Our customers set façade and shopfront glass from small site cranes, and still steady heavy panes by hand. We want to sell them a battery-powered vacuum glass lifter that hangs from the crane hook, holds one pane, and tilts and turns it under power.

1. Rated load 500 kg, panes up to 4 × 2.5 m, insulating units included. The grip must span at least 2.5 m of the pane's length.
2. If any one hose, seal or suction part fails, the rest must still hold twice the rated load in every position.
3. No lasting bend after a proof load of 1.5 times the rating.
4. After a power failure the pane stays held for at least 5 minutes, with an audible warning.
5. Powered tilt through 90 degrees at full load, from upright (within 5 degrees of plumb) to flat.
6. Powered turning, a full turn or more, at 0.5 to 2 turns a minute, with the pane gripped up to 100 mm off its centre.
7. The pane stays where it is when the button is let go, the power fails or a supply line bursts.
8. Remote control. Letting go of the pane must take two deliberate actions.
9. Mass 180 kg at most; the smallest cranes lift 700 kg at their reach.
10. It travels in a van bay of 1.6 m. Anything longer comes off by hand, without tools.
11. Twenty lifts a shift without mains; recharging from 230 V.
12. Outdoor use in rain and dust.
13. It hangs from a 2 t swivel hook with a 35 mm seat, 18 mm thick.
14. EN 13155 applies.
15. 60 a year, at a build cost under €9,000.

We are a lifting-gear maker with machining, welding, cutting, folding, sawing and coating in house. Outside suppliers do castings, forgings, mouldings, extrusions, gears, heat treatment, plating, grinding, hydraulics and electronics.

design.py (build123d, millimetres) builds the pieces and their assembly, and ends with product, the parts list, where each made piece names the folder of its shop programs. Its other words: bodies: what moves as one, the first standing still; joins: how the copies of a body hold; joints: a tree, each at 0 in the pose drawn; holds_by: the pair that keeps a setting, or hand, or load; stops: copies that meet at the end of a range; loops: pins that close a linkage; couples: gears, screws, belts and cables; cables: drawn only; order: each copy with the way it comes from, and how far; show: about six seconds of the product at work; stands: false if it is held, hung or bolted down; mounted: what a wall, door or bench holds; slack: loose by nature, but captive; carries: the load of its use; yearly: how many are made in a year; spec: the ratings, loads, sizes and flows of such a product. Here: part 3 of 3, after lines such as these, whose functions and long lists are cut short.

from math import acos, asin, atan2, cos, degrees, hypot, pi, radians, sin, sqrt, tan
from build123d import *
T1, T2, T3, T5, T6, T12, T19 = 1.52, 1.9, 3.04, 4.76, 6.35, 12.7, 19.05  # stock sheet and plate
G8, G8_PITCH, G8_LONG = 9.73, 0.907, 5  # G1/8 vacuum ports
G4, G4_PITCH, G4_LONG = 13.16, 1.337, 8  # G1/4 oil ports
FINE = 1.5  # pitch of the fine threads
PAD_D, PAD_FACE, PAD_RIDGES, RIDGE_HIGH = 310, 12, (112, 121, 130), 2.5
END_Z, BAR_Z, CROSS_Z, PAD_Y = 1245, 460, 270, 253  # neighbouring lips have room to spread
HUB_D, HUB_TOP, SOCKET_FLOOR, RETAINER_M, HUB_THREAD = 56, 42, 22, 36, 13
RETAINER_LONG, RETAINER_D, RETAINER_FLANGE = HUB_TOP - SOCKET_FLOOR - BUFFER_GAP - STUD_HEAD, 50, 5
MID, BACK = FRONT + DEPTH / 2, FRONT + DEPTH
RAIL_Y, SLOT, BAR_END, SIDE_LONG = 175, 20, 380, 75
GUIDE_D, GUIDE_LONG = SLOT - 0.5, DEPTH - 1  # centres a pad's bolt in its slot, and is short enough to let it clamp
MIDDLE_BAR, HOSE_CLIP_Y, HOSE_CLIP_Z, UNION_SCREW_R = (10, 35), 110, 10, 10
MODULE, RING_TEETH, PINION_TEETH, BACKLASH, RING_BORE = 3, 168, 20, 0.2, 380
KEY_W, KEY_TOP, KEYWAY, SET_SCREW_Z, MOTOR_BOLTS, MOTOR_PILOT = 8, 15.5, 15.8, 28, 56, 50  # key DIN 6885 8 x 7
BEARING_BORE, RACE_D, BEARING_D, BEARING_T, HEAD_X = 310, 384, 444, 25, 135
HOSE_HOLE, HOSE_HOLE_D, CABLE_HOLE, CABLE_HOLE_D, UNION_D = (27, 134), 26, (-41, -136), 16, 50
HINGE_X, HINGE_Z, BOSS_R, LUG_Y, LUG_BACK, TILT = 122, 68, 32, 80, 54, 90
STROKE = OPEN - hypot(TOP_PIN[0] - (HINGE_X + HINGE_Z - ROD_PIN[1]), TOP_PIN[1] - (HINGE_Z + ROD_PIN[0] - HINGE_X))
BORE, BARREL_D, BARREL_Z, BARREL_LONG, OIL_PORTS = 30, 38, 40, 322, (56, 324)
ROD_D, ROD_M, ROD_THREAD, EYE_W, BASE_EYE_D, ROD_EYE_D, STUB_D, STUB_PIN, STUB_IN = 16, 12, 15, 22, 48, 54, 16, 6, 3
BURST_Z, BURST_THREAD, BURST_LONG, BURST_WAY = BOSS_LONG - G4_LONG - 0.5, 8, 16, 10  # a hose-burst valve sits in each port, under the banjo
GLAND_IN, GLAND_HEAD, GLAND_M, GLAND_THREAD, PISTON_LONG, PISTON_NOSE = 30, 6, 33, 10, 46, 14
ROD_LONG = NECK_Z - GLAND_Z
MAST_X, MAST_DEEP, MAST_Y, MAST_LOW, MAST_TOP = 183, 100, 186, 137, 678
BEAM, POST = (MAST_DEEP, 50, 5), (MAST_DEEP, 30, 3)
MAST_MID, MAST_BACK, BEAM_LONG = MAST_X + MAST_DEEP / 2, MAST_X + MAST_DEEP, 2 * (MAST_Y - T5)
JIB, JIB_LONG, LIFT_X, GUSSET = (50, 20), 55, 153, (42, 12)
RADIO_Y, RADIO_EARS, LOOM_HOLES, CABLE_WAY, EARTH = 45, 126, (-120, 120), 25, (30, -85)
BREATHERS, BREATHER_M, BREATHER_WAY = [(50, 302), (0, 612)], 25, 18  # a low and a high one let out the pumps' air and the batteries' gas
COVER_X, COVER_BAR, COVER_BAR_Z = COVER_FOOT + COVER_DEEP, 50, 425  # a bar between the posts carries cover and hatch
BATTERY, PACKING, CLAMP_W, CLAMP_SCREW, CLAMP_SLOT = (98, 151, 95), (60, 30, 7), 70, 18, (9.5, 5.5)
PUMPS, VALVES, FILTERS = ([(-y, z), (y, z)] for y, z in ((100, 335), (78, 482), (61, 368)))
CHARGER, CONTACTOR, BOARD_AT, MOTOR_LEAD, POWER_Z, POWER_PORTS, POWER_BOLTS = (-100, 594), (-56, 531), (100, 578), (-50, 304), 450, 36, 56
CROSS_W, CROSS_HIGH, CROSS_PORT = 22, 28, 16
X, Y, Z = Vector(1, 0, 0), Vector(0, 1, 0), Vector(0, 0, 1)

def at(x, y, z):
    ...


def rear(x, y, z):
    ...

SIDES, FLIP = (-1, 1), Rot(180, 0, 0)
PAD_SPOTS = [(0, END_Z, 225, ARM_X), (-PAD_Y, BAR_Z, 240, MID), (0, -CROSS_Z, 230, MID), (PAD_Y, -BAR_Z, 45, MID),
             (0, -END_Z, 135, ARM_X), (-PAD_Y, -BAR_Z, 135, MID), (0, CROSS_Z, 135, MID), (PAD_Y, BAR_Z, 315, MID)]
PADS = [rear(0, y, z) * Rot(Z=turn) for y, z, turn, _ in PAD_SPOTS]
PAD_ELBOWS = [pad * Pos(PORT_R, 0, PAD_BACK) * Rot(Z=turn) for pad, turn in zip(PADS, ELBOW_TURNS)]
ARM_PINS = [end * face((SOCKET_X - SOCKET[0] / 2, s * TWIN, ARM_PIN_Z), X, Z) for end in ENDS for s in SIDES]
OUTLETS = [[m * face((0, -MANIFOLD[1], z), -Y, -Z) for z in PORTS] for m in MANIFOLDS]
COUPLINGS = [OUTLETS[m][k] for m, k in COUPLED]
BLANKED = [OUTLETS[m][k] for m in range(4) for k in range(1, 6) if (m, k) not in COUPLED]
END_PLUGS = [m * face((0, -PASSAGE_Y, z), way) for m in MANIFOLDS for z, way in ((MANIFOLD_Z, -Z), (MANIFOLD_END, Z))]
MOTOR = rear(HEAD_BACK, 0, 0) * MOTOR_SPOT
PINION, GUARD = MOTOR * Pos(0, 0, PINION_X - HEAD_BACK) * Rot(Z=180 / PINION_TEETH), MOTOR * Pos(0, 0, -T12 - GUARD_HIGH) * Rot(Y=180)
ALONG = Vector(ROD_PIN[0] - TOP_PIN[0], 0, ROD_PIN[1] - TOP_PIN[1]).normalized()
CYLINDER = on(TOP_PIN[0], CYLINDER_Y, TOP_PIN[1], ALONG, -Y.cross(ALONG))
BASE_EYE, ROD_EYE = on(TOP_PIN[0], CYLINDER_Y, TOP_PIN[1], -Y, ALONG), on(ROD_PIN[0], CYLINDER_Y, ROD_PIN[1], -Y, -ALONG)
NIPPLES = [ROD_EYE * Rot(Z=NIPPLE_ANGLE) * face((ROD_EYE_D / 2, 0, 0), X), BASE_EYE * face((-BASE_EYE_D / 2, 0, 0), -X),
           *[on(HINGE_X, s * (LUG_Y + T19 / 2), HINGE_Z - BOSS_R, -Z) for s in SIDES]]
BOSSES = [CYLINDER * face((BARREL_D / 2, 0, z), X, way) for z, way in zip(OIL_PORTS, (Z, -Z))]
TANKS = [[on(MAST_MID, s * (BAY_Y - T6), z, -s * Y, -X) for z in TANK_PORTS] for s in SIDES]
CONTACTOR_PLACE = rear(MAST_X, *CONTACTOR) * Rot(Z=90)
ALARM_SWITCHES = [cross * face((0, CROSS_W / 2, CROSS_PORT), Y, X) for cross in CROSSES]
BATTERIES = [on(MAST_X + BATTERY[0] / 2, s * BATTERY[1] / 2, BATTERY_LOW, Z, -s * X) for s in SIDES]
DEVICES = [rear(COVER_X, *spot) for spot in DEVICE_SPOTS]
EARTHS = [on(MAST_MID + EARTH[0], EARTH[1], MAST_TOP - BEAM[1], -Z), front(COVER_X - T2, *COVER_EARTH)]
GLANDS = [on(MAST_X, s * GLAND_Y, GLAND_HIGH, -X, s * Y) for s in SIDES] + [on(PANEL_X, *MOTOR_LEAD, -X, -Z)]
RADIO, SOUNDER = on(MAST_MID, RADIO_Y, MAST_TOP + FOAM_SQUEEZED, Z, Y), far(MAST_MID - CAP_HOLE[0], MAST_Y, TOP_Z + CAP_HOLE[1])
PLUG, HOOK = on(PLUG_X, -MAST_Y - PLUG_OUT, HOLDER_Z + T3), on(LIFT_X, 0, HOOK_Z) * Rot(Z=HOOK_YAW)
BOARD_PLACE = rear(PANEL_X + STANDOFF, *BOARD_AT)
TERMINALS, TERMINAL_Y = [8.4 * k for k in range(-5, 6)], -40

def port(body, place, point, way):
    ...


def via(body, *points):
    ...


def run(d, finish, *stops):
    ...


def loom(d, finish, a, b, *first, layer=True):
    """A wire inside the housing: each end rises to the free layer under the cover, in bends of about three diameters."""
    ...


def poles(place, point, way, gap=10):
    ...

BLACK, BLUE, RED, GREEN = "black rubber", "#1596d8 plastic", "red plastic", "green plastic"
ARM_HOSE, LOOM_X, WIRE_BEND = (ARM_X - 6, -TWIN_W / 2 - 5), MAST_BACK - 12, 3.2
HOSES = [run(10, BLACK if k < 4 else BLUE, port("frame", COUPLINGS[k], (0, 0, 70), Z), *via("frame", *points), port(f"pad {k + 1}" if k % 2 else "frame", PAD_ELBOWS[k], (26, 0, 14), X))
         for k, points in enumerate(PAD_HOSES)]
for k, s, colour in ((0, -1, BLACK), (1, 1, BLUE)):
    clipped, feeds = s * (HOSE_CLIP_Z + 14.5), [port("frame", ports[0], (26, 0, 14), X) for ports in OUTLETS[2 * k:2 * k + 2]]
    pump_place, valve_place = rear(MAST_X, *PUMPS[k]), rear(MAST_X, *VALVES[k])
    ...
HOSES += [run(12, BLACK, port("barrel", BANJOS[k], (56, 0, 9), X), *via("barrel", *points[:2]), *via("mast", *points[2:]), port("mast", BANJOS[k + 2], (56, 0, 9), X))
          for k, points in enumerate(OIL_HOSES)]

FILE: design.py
(plus, link_a), (link_b, minus) = poles(BATTERIES[0], (0, -60, BATTERY[2] + 8), Z, 60), poles(BATTERIES[1], (0, -60, BATTERY[2] + 8), Z, 60)
SWITCH_TAGS, LAMP_TAGS = COVER_X - LOOM_X, 34  # how far behind the cover's face the terminals lie
main, stop, release_a, release_b, grip, fuse, drive_fuse, red_lamp, green_lamp, meter = [
    [port("mast", place, (s * 10, 0, -deep), s * X) for s in SIDES] for place, deep in zip(DEVICES, 7 * [SWITCH_TAGS] + 3 * [LAMP_TAGS])]
meter_contact = [port("mast", DEVICES[-1], (0, s * 10, -LAMP_TAGS), s * Y) for s in SIDES]
supply, control, command, watch, alarm, *board_out = [poles(BOARD_PLACE, (x, TERMINAL_Y - 4, 6), -Y, 3.5) for x in TERMINALS]

coils = [[port("mast", rear(MAST_X, *spot), (x, 0, 62), Z) for x in (-8, 8, 0)] for spot in VALVES]  # grip, release, common
charger, guards = poles(rear(MAST_X, *CHARGER), (0, -30, 26), -Y), [poles(place, (0, 0, 38), Z) for place in ALARM_SWITCHES]
contactor, contactor_coil = [poles(CONTACTOR_PLACE, (0, y, 40), Z, 18) for y in (-8, 8)]
loads = [red_lamp, green_lamp, *[ends for k in range(2) for ends in (poles(rear(MAST_X, *PUMPS[k]), (0, 90, 40), Y), poles(TANKS[k][2], (0, 0, 38), Z))]]
radio_in, radio_tilt, radio_command = poles(RADIO, (0, -5, 0), -Z, 6), poles(RADIO, (0, 0, 0), -Z, 6), poles(RADIO, (0, 2, 0), -Z, 14)
mains_in = port("mast", rear(MAST_X, *CHARGER), (-25, -15, 38), Z)
UNDER_RADIO = "mast", at(MAST_MID, RADIO_Y, MAST_TOP - BEAM[1] - 2), -Z
# The drives have their own fuse, and a contactor that the emergency stop drops; it also bars release, while pumps and alarm stay on.
WIRES = [loom(4, RED, a, b) for a, b in [(link_a, link_b), (plus, drive_fuse[0]), (drive_fuse[1], contactor[0]), (drive_fuse[0], fuse[0])]]
WIRES += [loom(3, RED, a, b) for a, b in [
    (fuse[1], main[0]), (charger[0], fuse[1]), (main[1], supply[0]), (control[0], meter[0]), (control[0], stop[0]), (stop[1], contactor_coil[0]),
    # one button latches the valves to grip, two in series latch them to release
    (stop[0], grip[0]), (grip[1], command[0]), (stop[1], release_a[0]), (release_a[1], release_b[0]), (release_b[1], command[1]),
    *[(command[k], coil[k]) for coil in coils for k in range(2)],
    # the watch loop is closed only while both circuits' pads hold and the batteries are charged
    (watch[0], guards[0][0]), (guards[0][1], guards[1][0]), (guards[1][1], meter_contact[0]), (meter_contact[1], watch[1]),
    *[(a[0], b[0]) for a, b in zip(board_out, loads)]]]
WIRES += [loom(3, BLACK, a, b) for a, b in [(supply[1], minus), (charger[1], minus), (control[1], meter[1]), (control[1], contactor_coil[1]),
                                            (contactor_coil[1], coils[0][2]), (coils[0][2], coils[1][2]), *[(a[1], b[1]) for a, b in zip(board_out, loads)]]]
WIRES += [loom(4, colour, a, b, UNDER_RADIO) for colour, a, b in zip((RED, BLACK), radio_in, (contactor[1], minus))]
WIRES += [loom(4, colour, a, b, UNDER_RADIO, layer=False) for colour, a, b in zip((RED, BLACK), radio_tilt, poles(rear(MAST_X, 0, POWER_Z), (0, 150, 60), Y, 20))]
WIRES += [loom(3, RED, a, b, UNDER_RADIO) for a, b in zip(radio_command, command)]
earth, cover_earth = port("mast", EARTHS[0], (0, 0, 3.75), Z), port("mast", EARTHS[1], (0, 0, 8), Z)
WIRES += [run(3, GREEN, mains_in, *via("mast", (255, -105, 600)), earth), run(3, GREEN, earth, *via("mast", (272, -60, 565), (280, 40, 500)), cover_earth)]
WIRES += [
    run(7, BLACK, port("mast", RADIO, (0, 7, 0), -Z), *via("mast", (228, 44, 625), (213, 42, 557), (199, 46, 493),  # down the panel, behind alarm switch and cross
        (188, 47, 426), (190, 41, 363), (195, 31, 317), (214, -10, 304), (208, -38, 304)), port("mast", GLANDS[2], (0, 0, -6), -Z)),
    run(7, BLACK, port("mast", GLANDS[2], (24, 0, 10), X), *via("mast", (168, -46, 170), (180, -36, 125), (249, -22, 110), (316, -10, 115), (340, -42, 130), (312, -74, 127), (260, -58, 111)),
        *via("head", (175, -45, 40), (136, -38, -5), (124, -32, -50), (122, -40, -118), (HEAD_X + 6, *CABLE_HOLE), (175, 0, -160), (185, 130, -270)), port("head", MOTOR, (180, -22, 29), X)),
    run(7, BLACK, port("mast", SOUNDER, (24, -74, 42), -Y), *via("mast", (197, 238, 512), (172, 209, 489), (155, 188, 525), (163, 223, 629)), port("mast", GLANDS[1], (24, 0, 10), X)),
    run(7, BLACK, port("mast", GLANDS[1], (0, 0, -6), -Z), *via("mast", (215, 154, 656), (236, 119, 627), (249, 107, 535), (235, 101, 510), (208, 93, 510)), alarm[0]),
    run(7, BLACK, port("mast", PLUG, (0, 0, 4), Z), *via("mast", (269.5, -192.2, 632), (269.5, -192.2, 648), (256, -198, 666), (218, -204, 669), (182, -203, 664)), port("mast", GLANDS[0], (24, 0, 10), X)),
    run(7, BLACK, port("mast", GLANDS[0], (0, 0, -6), -Z), *via("mast", (222, -146, 659), (234, -123, 634), (246, -121, 609), (240, -124, 588)), mains_in)]


# ---- The product

def n(name, first=1, last=None):
    """Copies by number: n("Rail", 2) is Rail-1 and Rail-2, n("Bush", 3, 4) the third and fourth."""
    return [f"{name}-{k}" for k in (range(first, last + 1) if last else range(1, first + 1))]


def put(way, travel, *groups):
    """A step for each list of copies, which come from the side `way`."""
    return [{"put": copies, "from": way, "travel": travel} for copies in groups]


def each(ways, travel, copies):
    return [{"put": [copy], "from": way, "travel": travel} for copy, way in zip(copies, ways)]


def group(name, way, travel, first, *steps):
    return [{"group": name, "steps": [{"put": [first]}, *sum(steps, [])]}, *put(way, travel, ["@" + name])]


def pad(k):
    return group(f"pad {k}", -X, 40, f"Pad plate-{k}", put(-X, 30, [f"Pad rubber-{k}"]), put(X, 40, [f"Buffer-{k}"], [f"Pad stud-{k}"], [f"Retainer-{k}"], [f"Elbow-{k}"]))


def axis(place):
    return (place * Pos(Z)).position - place.position


def made(name, material, finish, **more):
    return {name: {"folder": name.lower().replace(" ", "_"), "material": material, "finish": finish, **more}}


def bought(what, finish, material, grams, *threads):
    return {"bought": what, "finish": finish, "material": material, "grams": grams, "threads": list(threads)}


def thread(male, d, pitch, start, way, length):
    return {"male": male, "d": d, "pitch": pitch, "from": Vector(start), "to": Vector(start) + length * way}


YELLOW, ZINC, S355 = "#f0b90b paint", "zinc steel", "structural steel S355"
G8_STUB, M22 = thread(True, G8, G8_PITCH, (0, 0, 0), -Z, G8_LONG), thread(True, 22, 1, (0, 0, 0), -Z, 14)
BEARING, ROTARY = "four-point slewing bearing 310 x 444 x 33.5, drilled to order", "rotary union for vacuum on ball bearings, two passages, G1/8, with torque pin"
COUPLER, RECEIVER = "self-closing quick coupling G1/8 with 10 mm hose tail", "radio receiver 24 V with two reversing outputs of 20 A, a grip and a two-key release output, and its handset"
GEAR_MOTOR = "self-locking worm gear motor 24 V 150 W, 8 rpm, 82 Nm, keyed 25 mm shaft"
EYE_BEARING = "spherical plain bearing GE 20 ES, 20 x 35 x 16"
LIFTING_POINT, SWIVEL_HOOK = "swivel lifting point M16, 1.1 t, with link", "swivel hook 2 t with latch"
PAINTED = ["Bottom beam", "Top beam", "Post", "Beam cap", "Mast lug", "Cylinder ear", "Jib", "Gusset", "Plug holder", "Trunnion", "Tilt plate", "Head lug", "Lever",
           "Barrel", "Cylinder base", "Base eye", "Port boss", "Rod neck", "Rod eye", "Rail", "Arm spacer", "Cross tube", "Bolt plate", "Middle bar",
           "Side socket", "Arm socket", "Bar tube", "End cap", "Arm tube", "Arm shim", "Tank cap", "Port pad", "Cover bar", "Sill", "Slot spacer"]
PIECES = {name: piece for entry in [
    *[made(name, S355, YELLOW) for name in PAINTED],
    *[made(name, "mild steel S235", YELLOW) for name in ("Front panel", "Cover", "Battery clamp", "Pinion guard")],
    made("Control board", "FR4", "green plastic"), made("Hatch", "PET", "clear"),
    *[made(name, "foam", BLACK) for name in ("Battery packing", "Cover gasket", "Radio gasket")],  # closed-cell EPDM sponge
    made("Hinge shaft", "alloy steel 42CrMo4", YELLOW), made("Bush", "phosphor bronze", "bronze"),
    made("Gland", "cast iron", YELLOW), made("Piston", "phosphor bronze", "bronze"), made("Rod", "steel C45", "chrome"),
    made("Gear ring", "steel C45", YELLOW, inside="blackened steel"), made("Pinion", "alloy steel 42CrMo4", "blackened steel"),
    made("Manifold", "aluminium 6063-T6", "black paint"),
    made("Pad rubber", "rubber NBR", "#1d2126 rubber"), made("Pad plate", "aluminium 6061-T6", "aluminium"), made("Buffer", "rubber NBR", BLACK),
    made("Pad stud", "steel C45", ZINC), made("Retainer", "free-cutting steel 11SMnPb30", ZINC), made("Slot washer", S355, ZINC),
    made("Rail sleeve", "mild steel S235", ZINC), made("Slot guide", "free-cutting steel 11SMnPb30", ZINC),
] for name, piece in entry.items()}

for name, threads in {"Pad plate": [thread(False, RETAINER_M, FINE, (0, 0, HUB_TOP), -Z, RETAINER_LONG)], "Retainer": [thread(True, RETAINER_M, FINE, (0, 0, -3), -Z, RETAINER_LONG - 3)],
                      "Barrel": [thread(False, GLAND_M, FINE, (0, 0, BARREL_LONG), -Z, GLAND_THREAD)], "Gland": [thread(True, GLAND_M, FINE, (0, 0, GLAND_IN - 3), -Z, GLAND_THREAD - 3)],
                      "Rod": [thread(True, ROD_M, 1.75, (0, 0, -3), -Z, ROD_THREAD - 3), thread(True, ROD_M, 1.75, (0, 0, ROD_LONG + 3), Z, ROD_THREAD - 3)],
                      "Piston": [thread(False, ROD_M, 1.75, (0, 0, PISTON_LONG), -Z, ROD_THREAD + 3)], "Rod neck": [thread(False, ROD_M, 1.75, (0, 0, 0), Z, ROD_THREAD + 3)]}.items():
    PIECES[name]["threads"] = threads
PIECES |= {
    "Bearing outer ring": bought(BEARING, YELLOW, "steel", 7000), "Bearing inner ring": bought(BEARING, YELLOW, "steel", 7500),
    "Eye bearing race": bought(EYE_BEARING, "blackened steel", "steel", 35), "Eye bearing ball": bought(EYE_BEARING, "blackened steel", "steel", 30),
    "Gear motor": bought(GEAR_MOTOR, "#b4b6ae paint", "aluminium", 4500,
                         *[thread(False, 8, 1.25, spot.position, Z, 16) for spot in GridLocations(MOTOR_BOLTS, MOTOR_BOLTS, 2, 2)]),
    "Gear motor shaft": bought(GEAR_MOTOR, "steel", "steel", 400),
    "Union rotor": bought(ROTARY, "stainless steel", "stainless steel 304", 250, *[thread(False, 5, 0.8, spot.position, Z, 13) for spot in PolarLocations(UNION_SCREW_R, 3, 180)],
                          *[thread(False, G8, G8_PITCH, (0, s * 20, 10), -s * Y, G8_LONG + 1) for s in SIDES]),

    "Union body": bought(ROTARY, "black paint", "aluminium", 250),
    "Elbow": bought("swivel elbow G1/8 with mesh screen, for 10 mm hose", "nickel", "brass", 35, G8_STUB),
    "Tee": bought("swivel tee G1/8, for 10 mm hose", "nickel", "brass", 35, G8_STUB),
    "Coupling": bought(COUPLER, "nickel", "brass", 55, G8_STUB),
    "Black coupling sleeve": bought(COUPLER, "black plastic", "aluminium", 10), "Blue coupling sleeve": bought(COUPLER, "#1670b0 plastic", "aluminium", 10),
    "Port plug": bought("screw plug DIN 908 G1/8", "nickel", "brass", 7, G8_STUB),
    **dict.fromkeys(("End plug", "Drain plug"), bought("pipe plug DIN 906 R1/8", "nickel", "brass", 3, G8_STUB)),
    "Hose clip": bought("P-clip for 10 mm hose", ZINC, "steel", 4), "Cable tie": bought("cable tie 4.8 x 200", "white plastic", "PA6", 1),
    "Banjo": bought("banjo hose end G1/4 with bonded seals, 640 bar burst", ZINC, "steel", 110, thread(True, G4, G4_PITCH, (0, 0, 0), -Z, G4_LONG)),
    "Burst valve": bought("hose-burst valve cartridge G1/4, 350 bar, shuts at 3 l/min", ZINC, "steel", 8, thread(True, G4, G4_PITCH, (0, 0, 0), -Z, BURST_THREAD)),
    "Piston seal": bought("double-acting piston seal 30 x 22.5 x 3.2, TPU on an NBR ring, 250 bar", BLACK, "rubber", 2),
    "Rod seal": bought("U-cup rod seal 16 x 22 x 4, TPU, 400 bar", BLACK, "TPU", 2), "Wiper": bought("rod wiper 16 x 24 x 4/7, TPU", BLACK, "TPU", 1),
    "Grease nipple": bought("grease nipple DIN 71412 M6", YELLOW, "steel", 3, thread(True, 6, 1, (0, 0, 0), -Z, 5)),
    "Power unit": bought("reversible hydraulic power unit 24 V 250 W, 160 bar, with relief and double counterbalance valve", "black paint", "aluminium", 5000,
                         *[thread(False, G4, G4_PITCH, (0, s * POWER_PORTS / 2, -6), Z, 14) for s in SIDES], *[thread(False, 8, 1.25, (s * POWER_BOLTS / 2, 0, 0), Z, 16) for s in SIDES]),
    "Vacuum pump": bought("diaphragm vacuum pump 24 V 30 W, 25 l/min, -85 kPa", "grey paint", "aluminium", 800),
    "Solenoid valve": bought("3/2 latching solenoid valve for vacuum 24 V 5 W, with grip and release windings", "black plastic", "aluminium", 200),
    "Filter": bought("vacuum line filter G1/8 with clear screw-on bowl", "white plastic", "PA6", 50, G8_STUB),
    "Cross fitting": bought("bulkhead cross G1/8 with two hose tails", "nickel", "brass", 80, G8_STUB,
                            thread(False, G8, G8_PITCH, (0, 0, CROSS_HIGH), -Z, G8_LONG + 1), thread(False, G8, G8_PITCH, (0, CROSS_W / 2, CROSS_PORT), -Y, G8_LONG + 1)),
    "Check valve": bought("check valve G1/8, free flow from thread to barb", "brass", "brass", 25, G8_STUB),
    "Vacuum switch": bought("vacuum switch G1/8, closes at -67 kPa, opens at -73 kPa", "brass", "brass", 70, G8_STUB),
    "Alarm switch": bought("vacuum switch G1/8, closed only at -62 kPa and deeper", "brass", "brass", 70, G8_STUB),
    "Contactor": bought("DC contactor 24 V 2 W, contact 50 A", "black plastic", "PA6", 90),
    "Battery": bought("sealed lead-acid battery 12 V 12 Ah", "dark grey plastic", "ABS", 3800),
    "Alarm battery": bought("9 V alkaline block battery in a holder stuck and soldered to the board", "black plastic", "ABS", 55),
    "Charger": bought("potted class II battery charger 230 V to 24 V 2 A, with fuse", "black plastic", "ABS V0", 300),
    "Gauge": bought("vacuum gauge 50 mm, rear stem M10x1", "chrome", "steel", 90, thread(True, 10, 1, (0, 0, 0), -Z, 14)),
    "Main switch": bought("22 mm rotary main switch 10 A", "black plastic", "PA6", 50, M22), "Emergency stop": bought("22 mm emergency stop switch 6 A", RED, "PA6", 50, M22),
    "Fuse holder": bought("22 mm panel fuse holder with 10 x 38 fuse 10 A", "black plastic", "PA6", 35, M22),
    "Drive fuse holder": bought("22 mm panel fuse holder with 10 x 38 fuse 20 A", "black plastic", "PA6", 35, M22),
    "Release button": bought("22 mm push button switch", "black plastic", "PA6", 30, M22), "Grip button": bought("22 mm push button switch", GREEN, "PA6", 30, M22),
    "Warning lamp": bought("22 mm LED lamp 6 to 30 V 0.5 W", RED, "PC", 20, M22), "Ready lamp": bought("22 mm LED lamp 24 V 0.5 W", GREEN, "PC", 20, M22),
    "Battery meter": bought("22 mm battery meter 24 V 0.5 W, with a contact that opens at low charge", "black plastic", "PC", 25, M22),
    "Ring nut": bought("ring nut M22x1", "black plastic", "PA6", 3, thread(False, 22, 1, (0, 0, 0), Z, 6)),
    "Beam grommet": bought("grommet 19 x 25", BLACK, "rubber", 2),
    "Hose grommet": bought("long grommet 20 x 26", BLACK, "rubber", 4), "Lead grommet": bought("long grommet 10 x 16", BLACK, "rubber", 2),
    "Lock washer": bought("serrated lock washer DIN 6798 5.3", ZINC, "steel", 0.3),
    "Lock washer M8": bought("wedge lock washer pair DIN 25201 M8", ZINC, "steel", 1.5), "Lock washer M12": bought("wedge lock washer pair DIN 25201 M12", ZINC, "steel", 2.5),
    "Radio receiver": bought(RECEIVER, "black plastic", "PA6", 450), "Radio lid": bought(RECEIVER, "#f2743c plastic", "PA6", 80), "Aerial": bought(RECEIVER, "black plastic", "TPE", 15),
    "Sounder": bought("warning sounder 6 to 30 V 1 W, IP65", "#9aa3aa plastic", "ABS", 150),
    "Cable gland": bought("elbow cable gland M12", "light grey plastic", "PA6", 12, thread(True, 12, 1.5, (0, 0, 0), -Z, 6)),
    "Breather": bought("breather M25x1.5 with swivel rain cowl and insect mesh, IP44, 1.8 cm2 free", "black plastic", "PA6", 15, thread(True, BREATHER_M, FINE, (0, 0, 0), -Z, 6)),
    "Mains plug": bought("earthed mains plug CEE 7/7, 2P+E", BLACK, "PVC", 60),
    "Lifting point": bought(LIFTING_POINT, "#12949a paint", "steel", 170, thread(True, 16, 2, (0, 0, 0), -Z, JIB[1])), "Lifting link": bought(LIFTING_POINT, "#d6cc96 paint", "steel", 300),
    "Hook": bought(SWIVEL_HOOK, "#cf1f38 paint", "steel", 900), "Hook latch": bought(SWIVEL_HOOK, ZINC, "steel", 15),
    "Sling": bought("round sling 2 t, polyester", "#4c6e56 fabric", "fabric", 500),
    "Arm pin": bought("clevis pin DIN 1434 10 x 50 with cross hole", "blackened steel", "steel", 34), "Pin clip": bought("spring cotter R-clip 2.5", ZINC, "spring steel", 5) | {"flexible": True},
    "Washer": bought("large washer ISO 7093 M10", ZINC, "steel", 12), "Hatch washer": bought("large washer ISO 7093 M5", ZINC, "steel", 1.5),
    **{name: {"bought": what, **({"finish": ZINC} if "ISO7380" in what else {})} for name, what in {
        "Set screw": "ISO4026 M6x8", "Gland seal": "ORING 25x3", "Gauge nut": "ISO4035 M10x1", "Pad bolt": "ISO4017 M12x60",
        "Centre pad screw": "ISO4762 M12x30", "Hatch screw": "ISO7380 M5x16", "Radio screw": "ISO7380 M5x10", "Pin screw": "ISO4017 M10x16", "Rail bolt": "ISO7380 M10x50", "Plate bolt": "ISO7380 M10x25",
        "Ring screw": "ISO4762 M8x30", "Bearing bolt": "ISO4017 M10x35", "Motor bolt": "ISO4017 M8x25", "Power unit bolt": "ISO4017 M8x20", "Union screw": "ISO7380 M5x20",
        "Manifold screw": "ISO4762 M4x25", "Clip screw": "ISO7380 M4x8", "Panel screw": "ISO7380 M5x10", "Unit screw": "ISO7380 M5x8", "Cover screw": "ISO7380 M5x10",
        "Guard screw": "ISO7380 M5x10", "Earth screw": "ISO7380 M5x8", "Cover earth screw": "ISO7380 M5x10", "Earth nut": "ISO4032 M5", "Standoff": "STANDOFF M3x10", "Board screw": "ISO4762 M3x8"}.items()}}

WELDS = [  # MIG fillets
    *[(p, b) for p in n("Post", 2) for b in ("Bottom beam-1", "Top beam-1")], *zip(n("Beam cap", 4), ["Top beam-1", "Bottom beam-1"] * 2),
    *zip(n("Beam cap", 4), ["Post-1", "Post-1", "Post-2", "Post-2"]), *[("Cover bar-1", p) for p in n("Post", 2)],  # dressed flush where panel and gasket lie
    *zip(n("Tank cap", 4), ["Post-1", "Post-1", "Post-2", "Post-2"]), *zip(n("Port pad", 2), n("Post", 2)),  # each tank is closed and leak-tested before it goes into the mast
    *[(piece, "Bottom beam-1") for piece in n("Mast lug", 2) + n("Sill", 2)], ("Cylinder ear-1", "Post-1"), ("Cylinder ear-1", "Top beam-1"), ("Trunnion-1", "Cylinder ear-1"), ("Plug holder-1", "Post-1"),
    *[(piece, "Top beam-1") for piece in ["Jib-1", *n("Gusset", 2)]], *[(g, "Jib-1") for g in n("Gusset", 2)],
    *[(piece, "Tilt plate-1") for piece in ["Lever-1", *n("Head lug", 2)]], ("Trunnion-2", "Lever-1"),
    *[(piece, "Barrel-1") for piece in ["Cylinder base-1", *n("Port boss", 2)]], ("Base eye-1", "Cylinder base-1"), ("Rod eye-1", "Rod neck-1"),
    *[(piece, r) for r in n("Rail", 2) for piece in ["Middle bar-1", *n("Cross tube", 2), *n("Bolt plate", 2)]], *zip(n("Bolt plate", 2), n("Cross tube", 2)),
    *zip(n("Side socket", 2), n("Rail", 2)), *zip(n("Bar tube", 4), ["Rail-1", "Rail-2", "Rail-2", "Rail-1"]),
    *zip(n("Bar tube", 8), ["Arm socket-1", "Arm socket-1", "Arm socket-2", "Arm socket-2"] * 2), *zip(n("Bar tube", 8), n("End cap", 4) * 2),
    *zip(n("Bar tube", 8), n("Slot spacer", 4) * 2),  # the grooves at the tubes' corners are welded full
    *[(t, piece) for k in (1, 2) for t in n("Arm tube", 2 * k - 1, 2 * k) for piece in (f"End cap-{k + 4}", f"Arm spacer-{k}", *n("Arm shim", 2 * k - 1, 2 * k))]]
SIDEWAYS, OUTER_PADS = [-Y, Y], (1, 2, 4, 5, 6, 8)
# Each weldment is coated before anything is pressed or screwed to it, the pad's rubber is moulded on its plate,
# and the hook comes with its latch: these stand here as plain steps
ORDER = [
    {"put": ["Bottom beam-1"]}, *each(SIDEWAYS, 20, ["Beam cap-2", "Beam cap-4"]),
    *[step for k in (1, 2) for step in group(f"tank {k}", Z, 30, f"Post-{k}", each([-Z, Z], 20, n("Tank cap", 2 * k - 1, 2 * k)), put(-SIDEWAYS[k - 1], 20, [f"Port pad-{k}"]))],
    *group("top beam", Z, 30, "Top beam-1", each(SIDEWAYS, 20, ["Beam cap-1", "Beam cap-3"])), *put(-Y, 20, ["Plug holder-1"]), *put(Z, 20, n("Sill", 2)),
    *put(-X, 60, n("Mast lug", 2), ["Jib-1"], n("Gusset", 2)), *put(X, 30, ["Cover bar-1", "Cylinder ear-1"]), *put(-Y, 30, ["Trunnion-1"]), *each(SIDEWAYS, 30, n("Bush", 2)),
    *put(-Z, 10, n("Grease nipple", 3, 4) + n("Beam grommet", 3), ["Lock washer-3"], ["Earth screw-1"]), *put(-X, 20, n("Cable gland", 2)),
    *group("panel", -X, 120, "Front panel-1", put(-X, 20, n("Standoff", 4), ["Cable gland-3"], n("Breather", 2)), put(X, 30, n("Cross fitting", 2), n("Filter", 2)), put(Z, 10, n("Alarm switch", 2)),
           [{"put": [f"Vacuum pump-{k}"], "path": [12 * way, 80 * X]} for k, way in enumerate(SIDEWAYS, 1)],
           put(X, 30, ["Power unit-1"], n("Solenoid valve", 2), ["Charger-1", "Contactor-1"], n("Lock washer", 5, 16), n("Unit screw", 12), ["Control board-1"], n("Board screw", 4), ["Alarm battery-1"]),
           put(-X, 30, n("Lock washer M8", 2), n("Power unit bolt", 2), n("Banjo", 3, 4))),
    *put(-X, 20, n("Panel screw", 8)),
    *[{"put": [f"Check valve-{k}", f"Elbow-{12 + k}", f"Vacuum switch-{k}", f"Drain plug-{k}"], "path": [8 * way, 14 * Z, 100 * X]} for k, way in ((1, Y), (2, -Y))],
    *group("head", -X, 150, "Tilt plate-1", put(X, 60, n("Head lug", 2), ["Lever-1"]), put(-Y, 30, ["Trunnion-2"]), put(X, 20, ["Hose grommet-1", "Lead grommet-1"])),
    *put(-Y, 260, ["Hinge shaft-1"]), *each(SIDEWAYS, 10, n("Washer", 3, 4)), *each(SIDEWAYS, 20, n("Pin screw", 3, 4)),
    *put(X, 80, ["Gear motor-1", "Gear motor shaft-1"]), *put(-X, 60, n("Motor bolt", 4), ["Pinion-1"]), *put(axis(PINION * Rot(Y=90)), 20, ["Set screw-1"]),
    *group("ring", -X, 80, "Gear ring-1", put(X, 40, ["Bearing outer ring-1", "Bearing inner ring-1"], n("Ring screw", 8))), *put(-X, 45, n("Bearing bolt", 8)),
    *put(axis(GUARD * Rot(X=90)), 110, ["Pinion guard-1"]), *put(-X, 60, n("Lock washer", 17, 18), n("Guard screw", 2)),
    *group("cylinder", -Y, 60, "Barrel-1", put(axis(BOSSES[0]), 20, n("Port boss", 2)), put(-ALONG, 40, ["Cylinder base-1"], ["Base eye-1"], ["Grease nipple-2"]),
           put(-Y, 30, ["Eye bearing race-1", "Eye bearing ball-1"]), put(axis(BOSSES[0]), 30, n("Burst valve", 2), n("Banjo", 2)),
           group("ram", ALONG, 100, "Rod-1", group("piston", -ALONG, 30, "Piston-1", put(-ALONG, 30, ["Piston seal-1"])),
                 group("gland", ALONG, 280, "Gland-1", put(-ALONG, 20, ["Gland seal-1"]), put(ALONG, 40, ["Rod seal-1"], ["Wiper-1"])),
                 group("rod end", ALONG, 30, "Rod neck-1", put(ALONG, 20, ["Rod eye-1"]), put(-Y, 30, ["Eye bearing race-2", "Eye bearing ball-2"]),
                       put(axis(NIPPLES[0]), 20, ["Grease nipple-1"])))),
    *put(-Y, 20, n("Washer", 2), n("Pin screw", 2)),
    *group("frame", -X, 60, "Rail-1", put(Y, 30, n("Cross tube", 2) + ["Middle bar-1"], n("Bolt plate", 2), ["Rail-2"]), each(SIDEWAYS, 20, n("Side socket", 2)),
           put(-X, 50, n("Bar tube", 4), n("Arm socket", 2), n("Slot spacer", 4), n("Bar tube", 5, 8), n("End cap", 4)), put(X, 35, n("Rail sleeve", 4)),
           *[group(f"manifold {k + 1}", axis(OUTLETS[k][0]), 30, f"Manifold-{k + 1}", each([axis(p) for p in END_PLUGS[2 * k:]], 10, n("End plug", 2 * k + 1, 2 * k + 2))) for k in range(4)],
           each([axis(ports[0]) for ports in OUTLETS for _ in SIDES], 25, n("Manifold screw", 8)), each([axis(p) for p in BLANKED], 10, n("Port plug", 12)),
           each([axis(ports[0]) for ports in OUTLETS], 10, n("Elbow", 9, 12)),
           *[put(axis(p), 10, [f"Coupling-{k + 1}", s]) for k, (p, s) in enumerate(zip(COUPLINGS, n("Black coupling sleeve", 4) + n("Blue coupling sleeve", 4)))],
           put(X, 20, ["Union body-1", "Union rotor-1"]), put(-X, 25, n("Union screw", 3)), each([-Z, Z], 8, n("Tee", 2)), put(-X, 20, n("Hose clip", 4), n("Clip screw", 4)),
           *[group(f"arm {k}", way, 150, f"Arm tube-{2 * k - 1}", put(X, 40, [f"End cap-{k + 4}", f"Arm spacer-{k}"], [f"Arm tube-{2 * k}"], n("Arm shim", 2 * k - 1, 2 * k))) for k, way in ((1, Z), (2, -Z))],
           put(-X, 50, n("Arm pin", 4)), each([axis(p * Rot(Y=-90)) for p in ARM_PINS], 25, n("Pin clip", 4)), put(-X, 10, n("Slot washer", 15, 16), [f"Slot washer-{k}" for k in OUTER_PADS]),
           *[pad(k) for k in OUTER_PADS], put(X, 70, n("Slot guide", 6), n("Slot washer", 9, 14), n("Pad bolt", 6)), [{"put": n("Cable tie", 4), "in_place": "tied"}]),
    *put(-X, 55, n("Washer", 5, 12), n("Rail bolt", 4) + n("Plate bolt", 4)),
    *[step for k, copy in ((3, 1), (7, 2)) for step in (*put(-X, 10, [f"Slot washer-{k}"]), *pad(k),
        *[{"put": [f"{name}-{copy}"], "path": [60 * X, 450 * Y]} for name in ("Lock washer M12", "Centre pad screw")])],
    *each([Y, -Y], 10, n("Battery packing", 2)), *put(X, 120, ["Battery-1"], ["Battery-2"], ["Battery clamp-1"], n("Lock washer", 2), n("Unit screw", 13, 14)),
    *put(Z, 20, ["Radio gasket-1"], ["Radio receiver-1", "Radio lid-1", "Aerial-1"], n("Radio screw", 2)), *put(Y, 70, ["Sounder-1"], ["Clip screw-6"]),
    *put(-Y, 50, ["Hose clip-5"], ["Clip screw-5"], ["Mains plug-1"]),
    *put(X, 60, ["Cover gasket-1"]),
    *group("cover", X, 60, "Cover-1", put(X, 60, n("Gauge", 2) + n("Release button", 2) + ["Main switch-1", "Emergency stop-1", "Grip button-1", "Fuse holder-1", "Drive fuse holder-1",
                                                                                      "Warning lamp-1", "Ready lamp-1", "Battery meter-1", "Cover earth screw-1"]),
           put(-X, 60, n("Gauge nut", 2) + n("Ring nut", 10) + ["Lock washer-4"], ["Earth nut-1"])),
    *put(X, 20, n("Lock washer", 19, 24), n("Cover screw", 6), ["Hatch-1"], n("Hatch washer", 6), n("Hatch screw", 6)), *put(Z, 30, ["Lifting point-1", "Lifting link-1"]),
    {"put": ["Hook-1"], "turn": {"at": HOOK.position, "axis": axis(HOOK * Rot(X=90)), "angle": 140}, "from": Z, "travel": 120},
    *put(axis(HOOK * Rot(Y=-90)), 30, ["Hook latch-1"]), {"put": ["Sling-1"], "in_place": "tied"}]
FRAME = {"Gear ring": 1, "Bearing outer ring": 1, "Ring screw": 8, "Union rotor": 1, "Union screw": 3, "Tee": 2, "Rail": 2, "Rail sleeve": 4, "Cross tube": 2, "Bolt plate": 2, "Middle bar": 1,
         "Side socket": 2, "Arm socket": 2, "Bar tube": 8, "Slot spacer": 4, "End cap": 6, "Arm spacer": 2, "Arm tube": 4, "Arm shim": 4, "Manifold": 4, "Manifold screw": 8, "Port plug": 12, "End plug": 8,
         "Elbow": 12, "Coupling": 8, "Black coupling sleeve": 4, "Blue coupling sleeve": 4, "Hose clip": 4, "Clip screw": 4, "Cable tie": 4, "Pad rubber": 8, "Pad plate": 8,
         "Buffer": 8, "Pad stud": 8, "Retainer": 8, "Slot washer": 16, "Slot guide": 6, "Pad bolt": 6, "Centre pad screw": 2, "Lock washer M12": 2, "Rail bolt": 4, "Plate bolt": 4}
HINGE = at(HINGE_X, 0, HINGE_Z)
# The pads on the crossbars: pad, its bolt, the cap that stops it outward and the pad that stops it inward
SLIDING = [(2, 2, 1, 7), (4, 3, 3, 3), (6, 5, 4, 3), (8, 6, 2, 7)]
SLIDE = [sqrt(PAD_D**2 - (BAR_Z - CROSS_Z)**2) - PAD_Y, BAR_END - T5 - GUIDE_D / 2 - PAD_Y]
SLIDERS = {f"pad {k}": [f"{name}-{k}" for name in ("Pad plate", "Pad rubber", "Buffer", "Pad stud", "Retainer", "Elbow", "Slot washer")]
           + [f"Slot washer-{8 + bolt}", f"Slot guide-{bolt}", f"Pad bolt-{bolt}"] for k, bolt, _, _ in SLIDING}

product = {
    "name": "Vacuum glass lifter, 500 kg",
    "yearly": 60,
    "pieces": PIECES,
    # Drawn fixed, though they move: hook, latch and lifting link swivel, each pad rocks 2 degrees on its buffer, the end pads
    # slide like those on the crossbars, the arms come out once unpinned, and couplings and switches work as sold
    "bodies": {
        "mast": ["Bottom beam-1"],
        "head": ["Tilt plate-1", *n("Head lug", 2), "Lever-1", "Trunnion-2", "Hinge shaft-1", *n("Washer", 2, 4), *n("Pin screw", 2, 4), "Gear motor-1", *n("Motor bolt", 4),
                 "Bearing inner ring-1", *n("Bearing bolt", 8), "Union body-1", "Eye bearing ball-2", "Pinion guard-1", *n("Guard screw", 2), *n("Lock washer", 17, 18), "Hose grommet-1", "Lead grommet-1"],
        "pinion": ["Pinion-1", "Set screw-1", "Gear motor shaft-1"],
        "frame": [copy for name, count in FRAME.items() for copy in n(name, count) if copy not in sum(SLIDERS.values(), [])] + n("Washer", 5, 12),
        **SLIDERS, **{f"pin {k}": [f"Arm pin-{k}", f"Pin clip-{k}"] for k in range(1, 5)},
        "barrel": ["Barrel-1", "Cylinder base-1", "Base eye-1", "Eye bearing race-1", "Grease nipple-2", *n("Port boss", 2), *n("Burst valve", 2), *n("Banjo", 2),
                   "Gland-1", "Gland seal-1", "Rod seal-1", "Wiper-1"],
        "rod": ["Rod-1", "Piston-1", "Piston seal-1", "Rod neck-1", "Rod eye-1", "Eye bearing race-2", "Grease nipple-1"]},
    # Screws, retainers, gland, piston and rod neck are set with thread locker, and burst valves, breathers and vacuum threads with a locking sealant; neither is listed
    "joins": [
        *[[a, b, "weld"] for a, b in WELDS],
        *[[b, seat, "press"] for b, seat in zip(n("Bush", 2) + n("Eye bearing race", 2), [*n("Mast lug", 2), "Base eye-1", "Rod eye-1"])], *[[s, "Front panel-1", "press"] for s in n("Standoff", 4)],
        *[[r, p, "overmould"] for r, p in zip(n("Pad rubber", 8), n("Pad plate", 8))],
        *[[t, arm, "tie"] for t, arm in zip(n("Cable tie", 4), ["Arm tube-1", "Arm tube-1", "Arm tube-4", "Arm tube-4"])],
        *[[clip, pin, "clamp"] for clip, pin in zip(n("Pin clip", 4), n("Arm pin", 4))],
        ["Mains plug-1", "Plug holder-1", "rests"], ["Hook-1", "Lifting link-1", "linked"],
        ["Sling-1", "Hook-1", "tie"],
        *[[pad, p, "glue"] for pad, p in zip(n("Battery packing", 2), n("Post", 2))], ["Cover gasket-1", "Top beam-1", "glue"],
        ["Alarm battery-1", "Control board-1", "glue"]],

    "joints": [
        {"name": "tilt", "type": "hinge", "on": "mast", "moves": "head", "at": HINGE, "axis": -Y, "range": [0, TILT],
         "holds_by": "load"},  # tilt and stroke are held by oil that the counterbalance valve traps; if a hose fails, the burst valves stop only a flow of 3 l/min or more
        {"name": "swing", "type": "hinge", "on": "mast", "moves": "barrel", "at": CYLINDER.position, "axis": Y},
        {"name": "stroke", "type": "slide", "on": "barrel", "moves": "rod", "at": CYLINDER.position, "axis": -ALONG, "range": [0, STROKE], "holds_by": "load"},
        {"name": "drive", "type": "hinge", "on": "head", "moves": "pinion", "at": PINION.position, "axis": X, "holds_by": ["Gear motor-1", "Gear motor shaft-1"]},
        {"name": "turn", "type": "hinge", "on": "head", "moves": "frame", "at": at(BACK, 0, 0), "axis": X},
        *[{"name": f"pin {k}", "type": "hinge", "on": "frame", "moves": f"pin {k}", "at": place.position, "axis": X, "slack": True} for k, place in enumerate(ARM_PINS, 1)],
        *[{"name": f"set pad {k}", "type": "slide", "on": "frame", "moves": f"pad {k}", "at": PADS[k - 1].position, "axis": PAD_SPOTS[k - 1][0] / PAD_Y * Y, "range": SLIDE,
           "holds_by": [f"Slot washer-{8 + bolt}", f"Bar tube-{cap}"]} for k, bolt, cap, _ in SLIDING]],  # the bolts are tightened to 30 Nm
    "loops": [{"between": ["rod", "head"], "at": ROD_EYE.position, "axis": Y}],
    "stops": [{"joint": "stroke", "at": 0, "between": ["Piston-1", "Gland-1"]}, {"joint": "stroke", "at": STROKE, "between": ["Piston-1", "Cylinder base-1"]},
              *[{"joint": f"set pad {k}", "at": end, "between": pair} for k, bolt, cap, other in SLIDING
                for end, pair in zip(SLIDE, ([f"Pad rubber-{k}", f"Pad rubber-{other}"], [f"Slot guide-{bolt}", f"End cap-{cap}"]))]],

    "couples": [{"follows": "turn", "drive": "drive", "ratio": -PINION_TEETH / RING_TEETH, "between": ["Gear ring-1", "Pinion-1"]}],
    "cables": HOSES + WIRES,
    "order": ORDER,
    "show": [{"move": {"drive": -90 * RING_TEETH / PINION_TEETH}, "seconds": 2}, {"move": {"tilt": TILT}, "seconds": 2}, {"move": {"tilt": 0, "drive": 0}, "seconds": 2.5}],
    "spec": {"size": [None, 2 * PAD_Y + PAD_D, None], "volts": 24, "watts": 470,
             "work": [{"drive": "stroke", "by": "fluid", "out": "tilt", "travel": TILT, "newtons": 600000, "rated": round(16 * pi * BORE**2 / 4)},
                      {"drive": "drive", "by": "motor", "out": "turn", "newtons": 490000, "rated": 82000}],
             "flows": [{"of": "air", "bar": 0.7, "bore": 5, "in": (a * Pos(0, 0, z)).position, "out": (b * Pos(16, 0, 14)).position}
                       for a, z, b in ((PAD_ELBOWS[7], -12, PAD_ELBOWS[7]), (COUPLINGS[7], 55, OUTLETS[3][0]))],
             "loads": [{"in": "Barrel-1", "bar": 160}]},
    "carries": [{"on": n("Pad plate", 8), "newtons": 4905}],
    # The lifting point balances the empty lifter, and the upper arm leaves no room to tilt back. With 500 kg the mast leans
    # 11 degrees when the frame is upright, and 3 the other way when it is flat; it is drawn hanging empty
    "stands": False, "mounted": ["Sling-1"]}
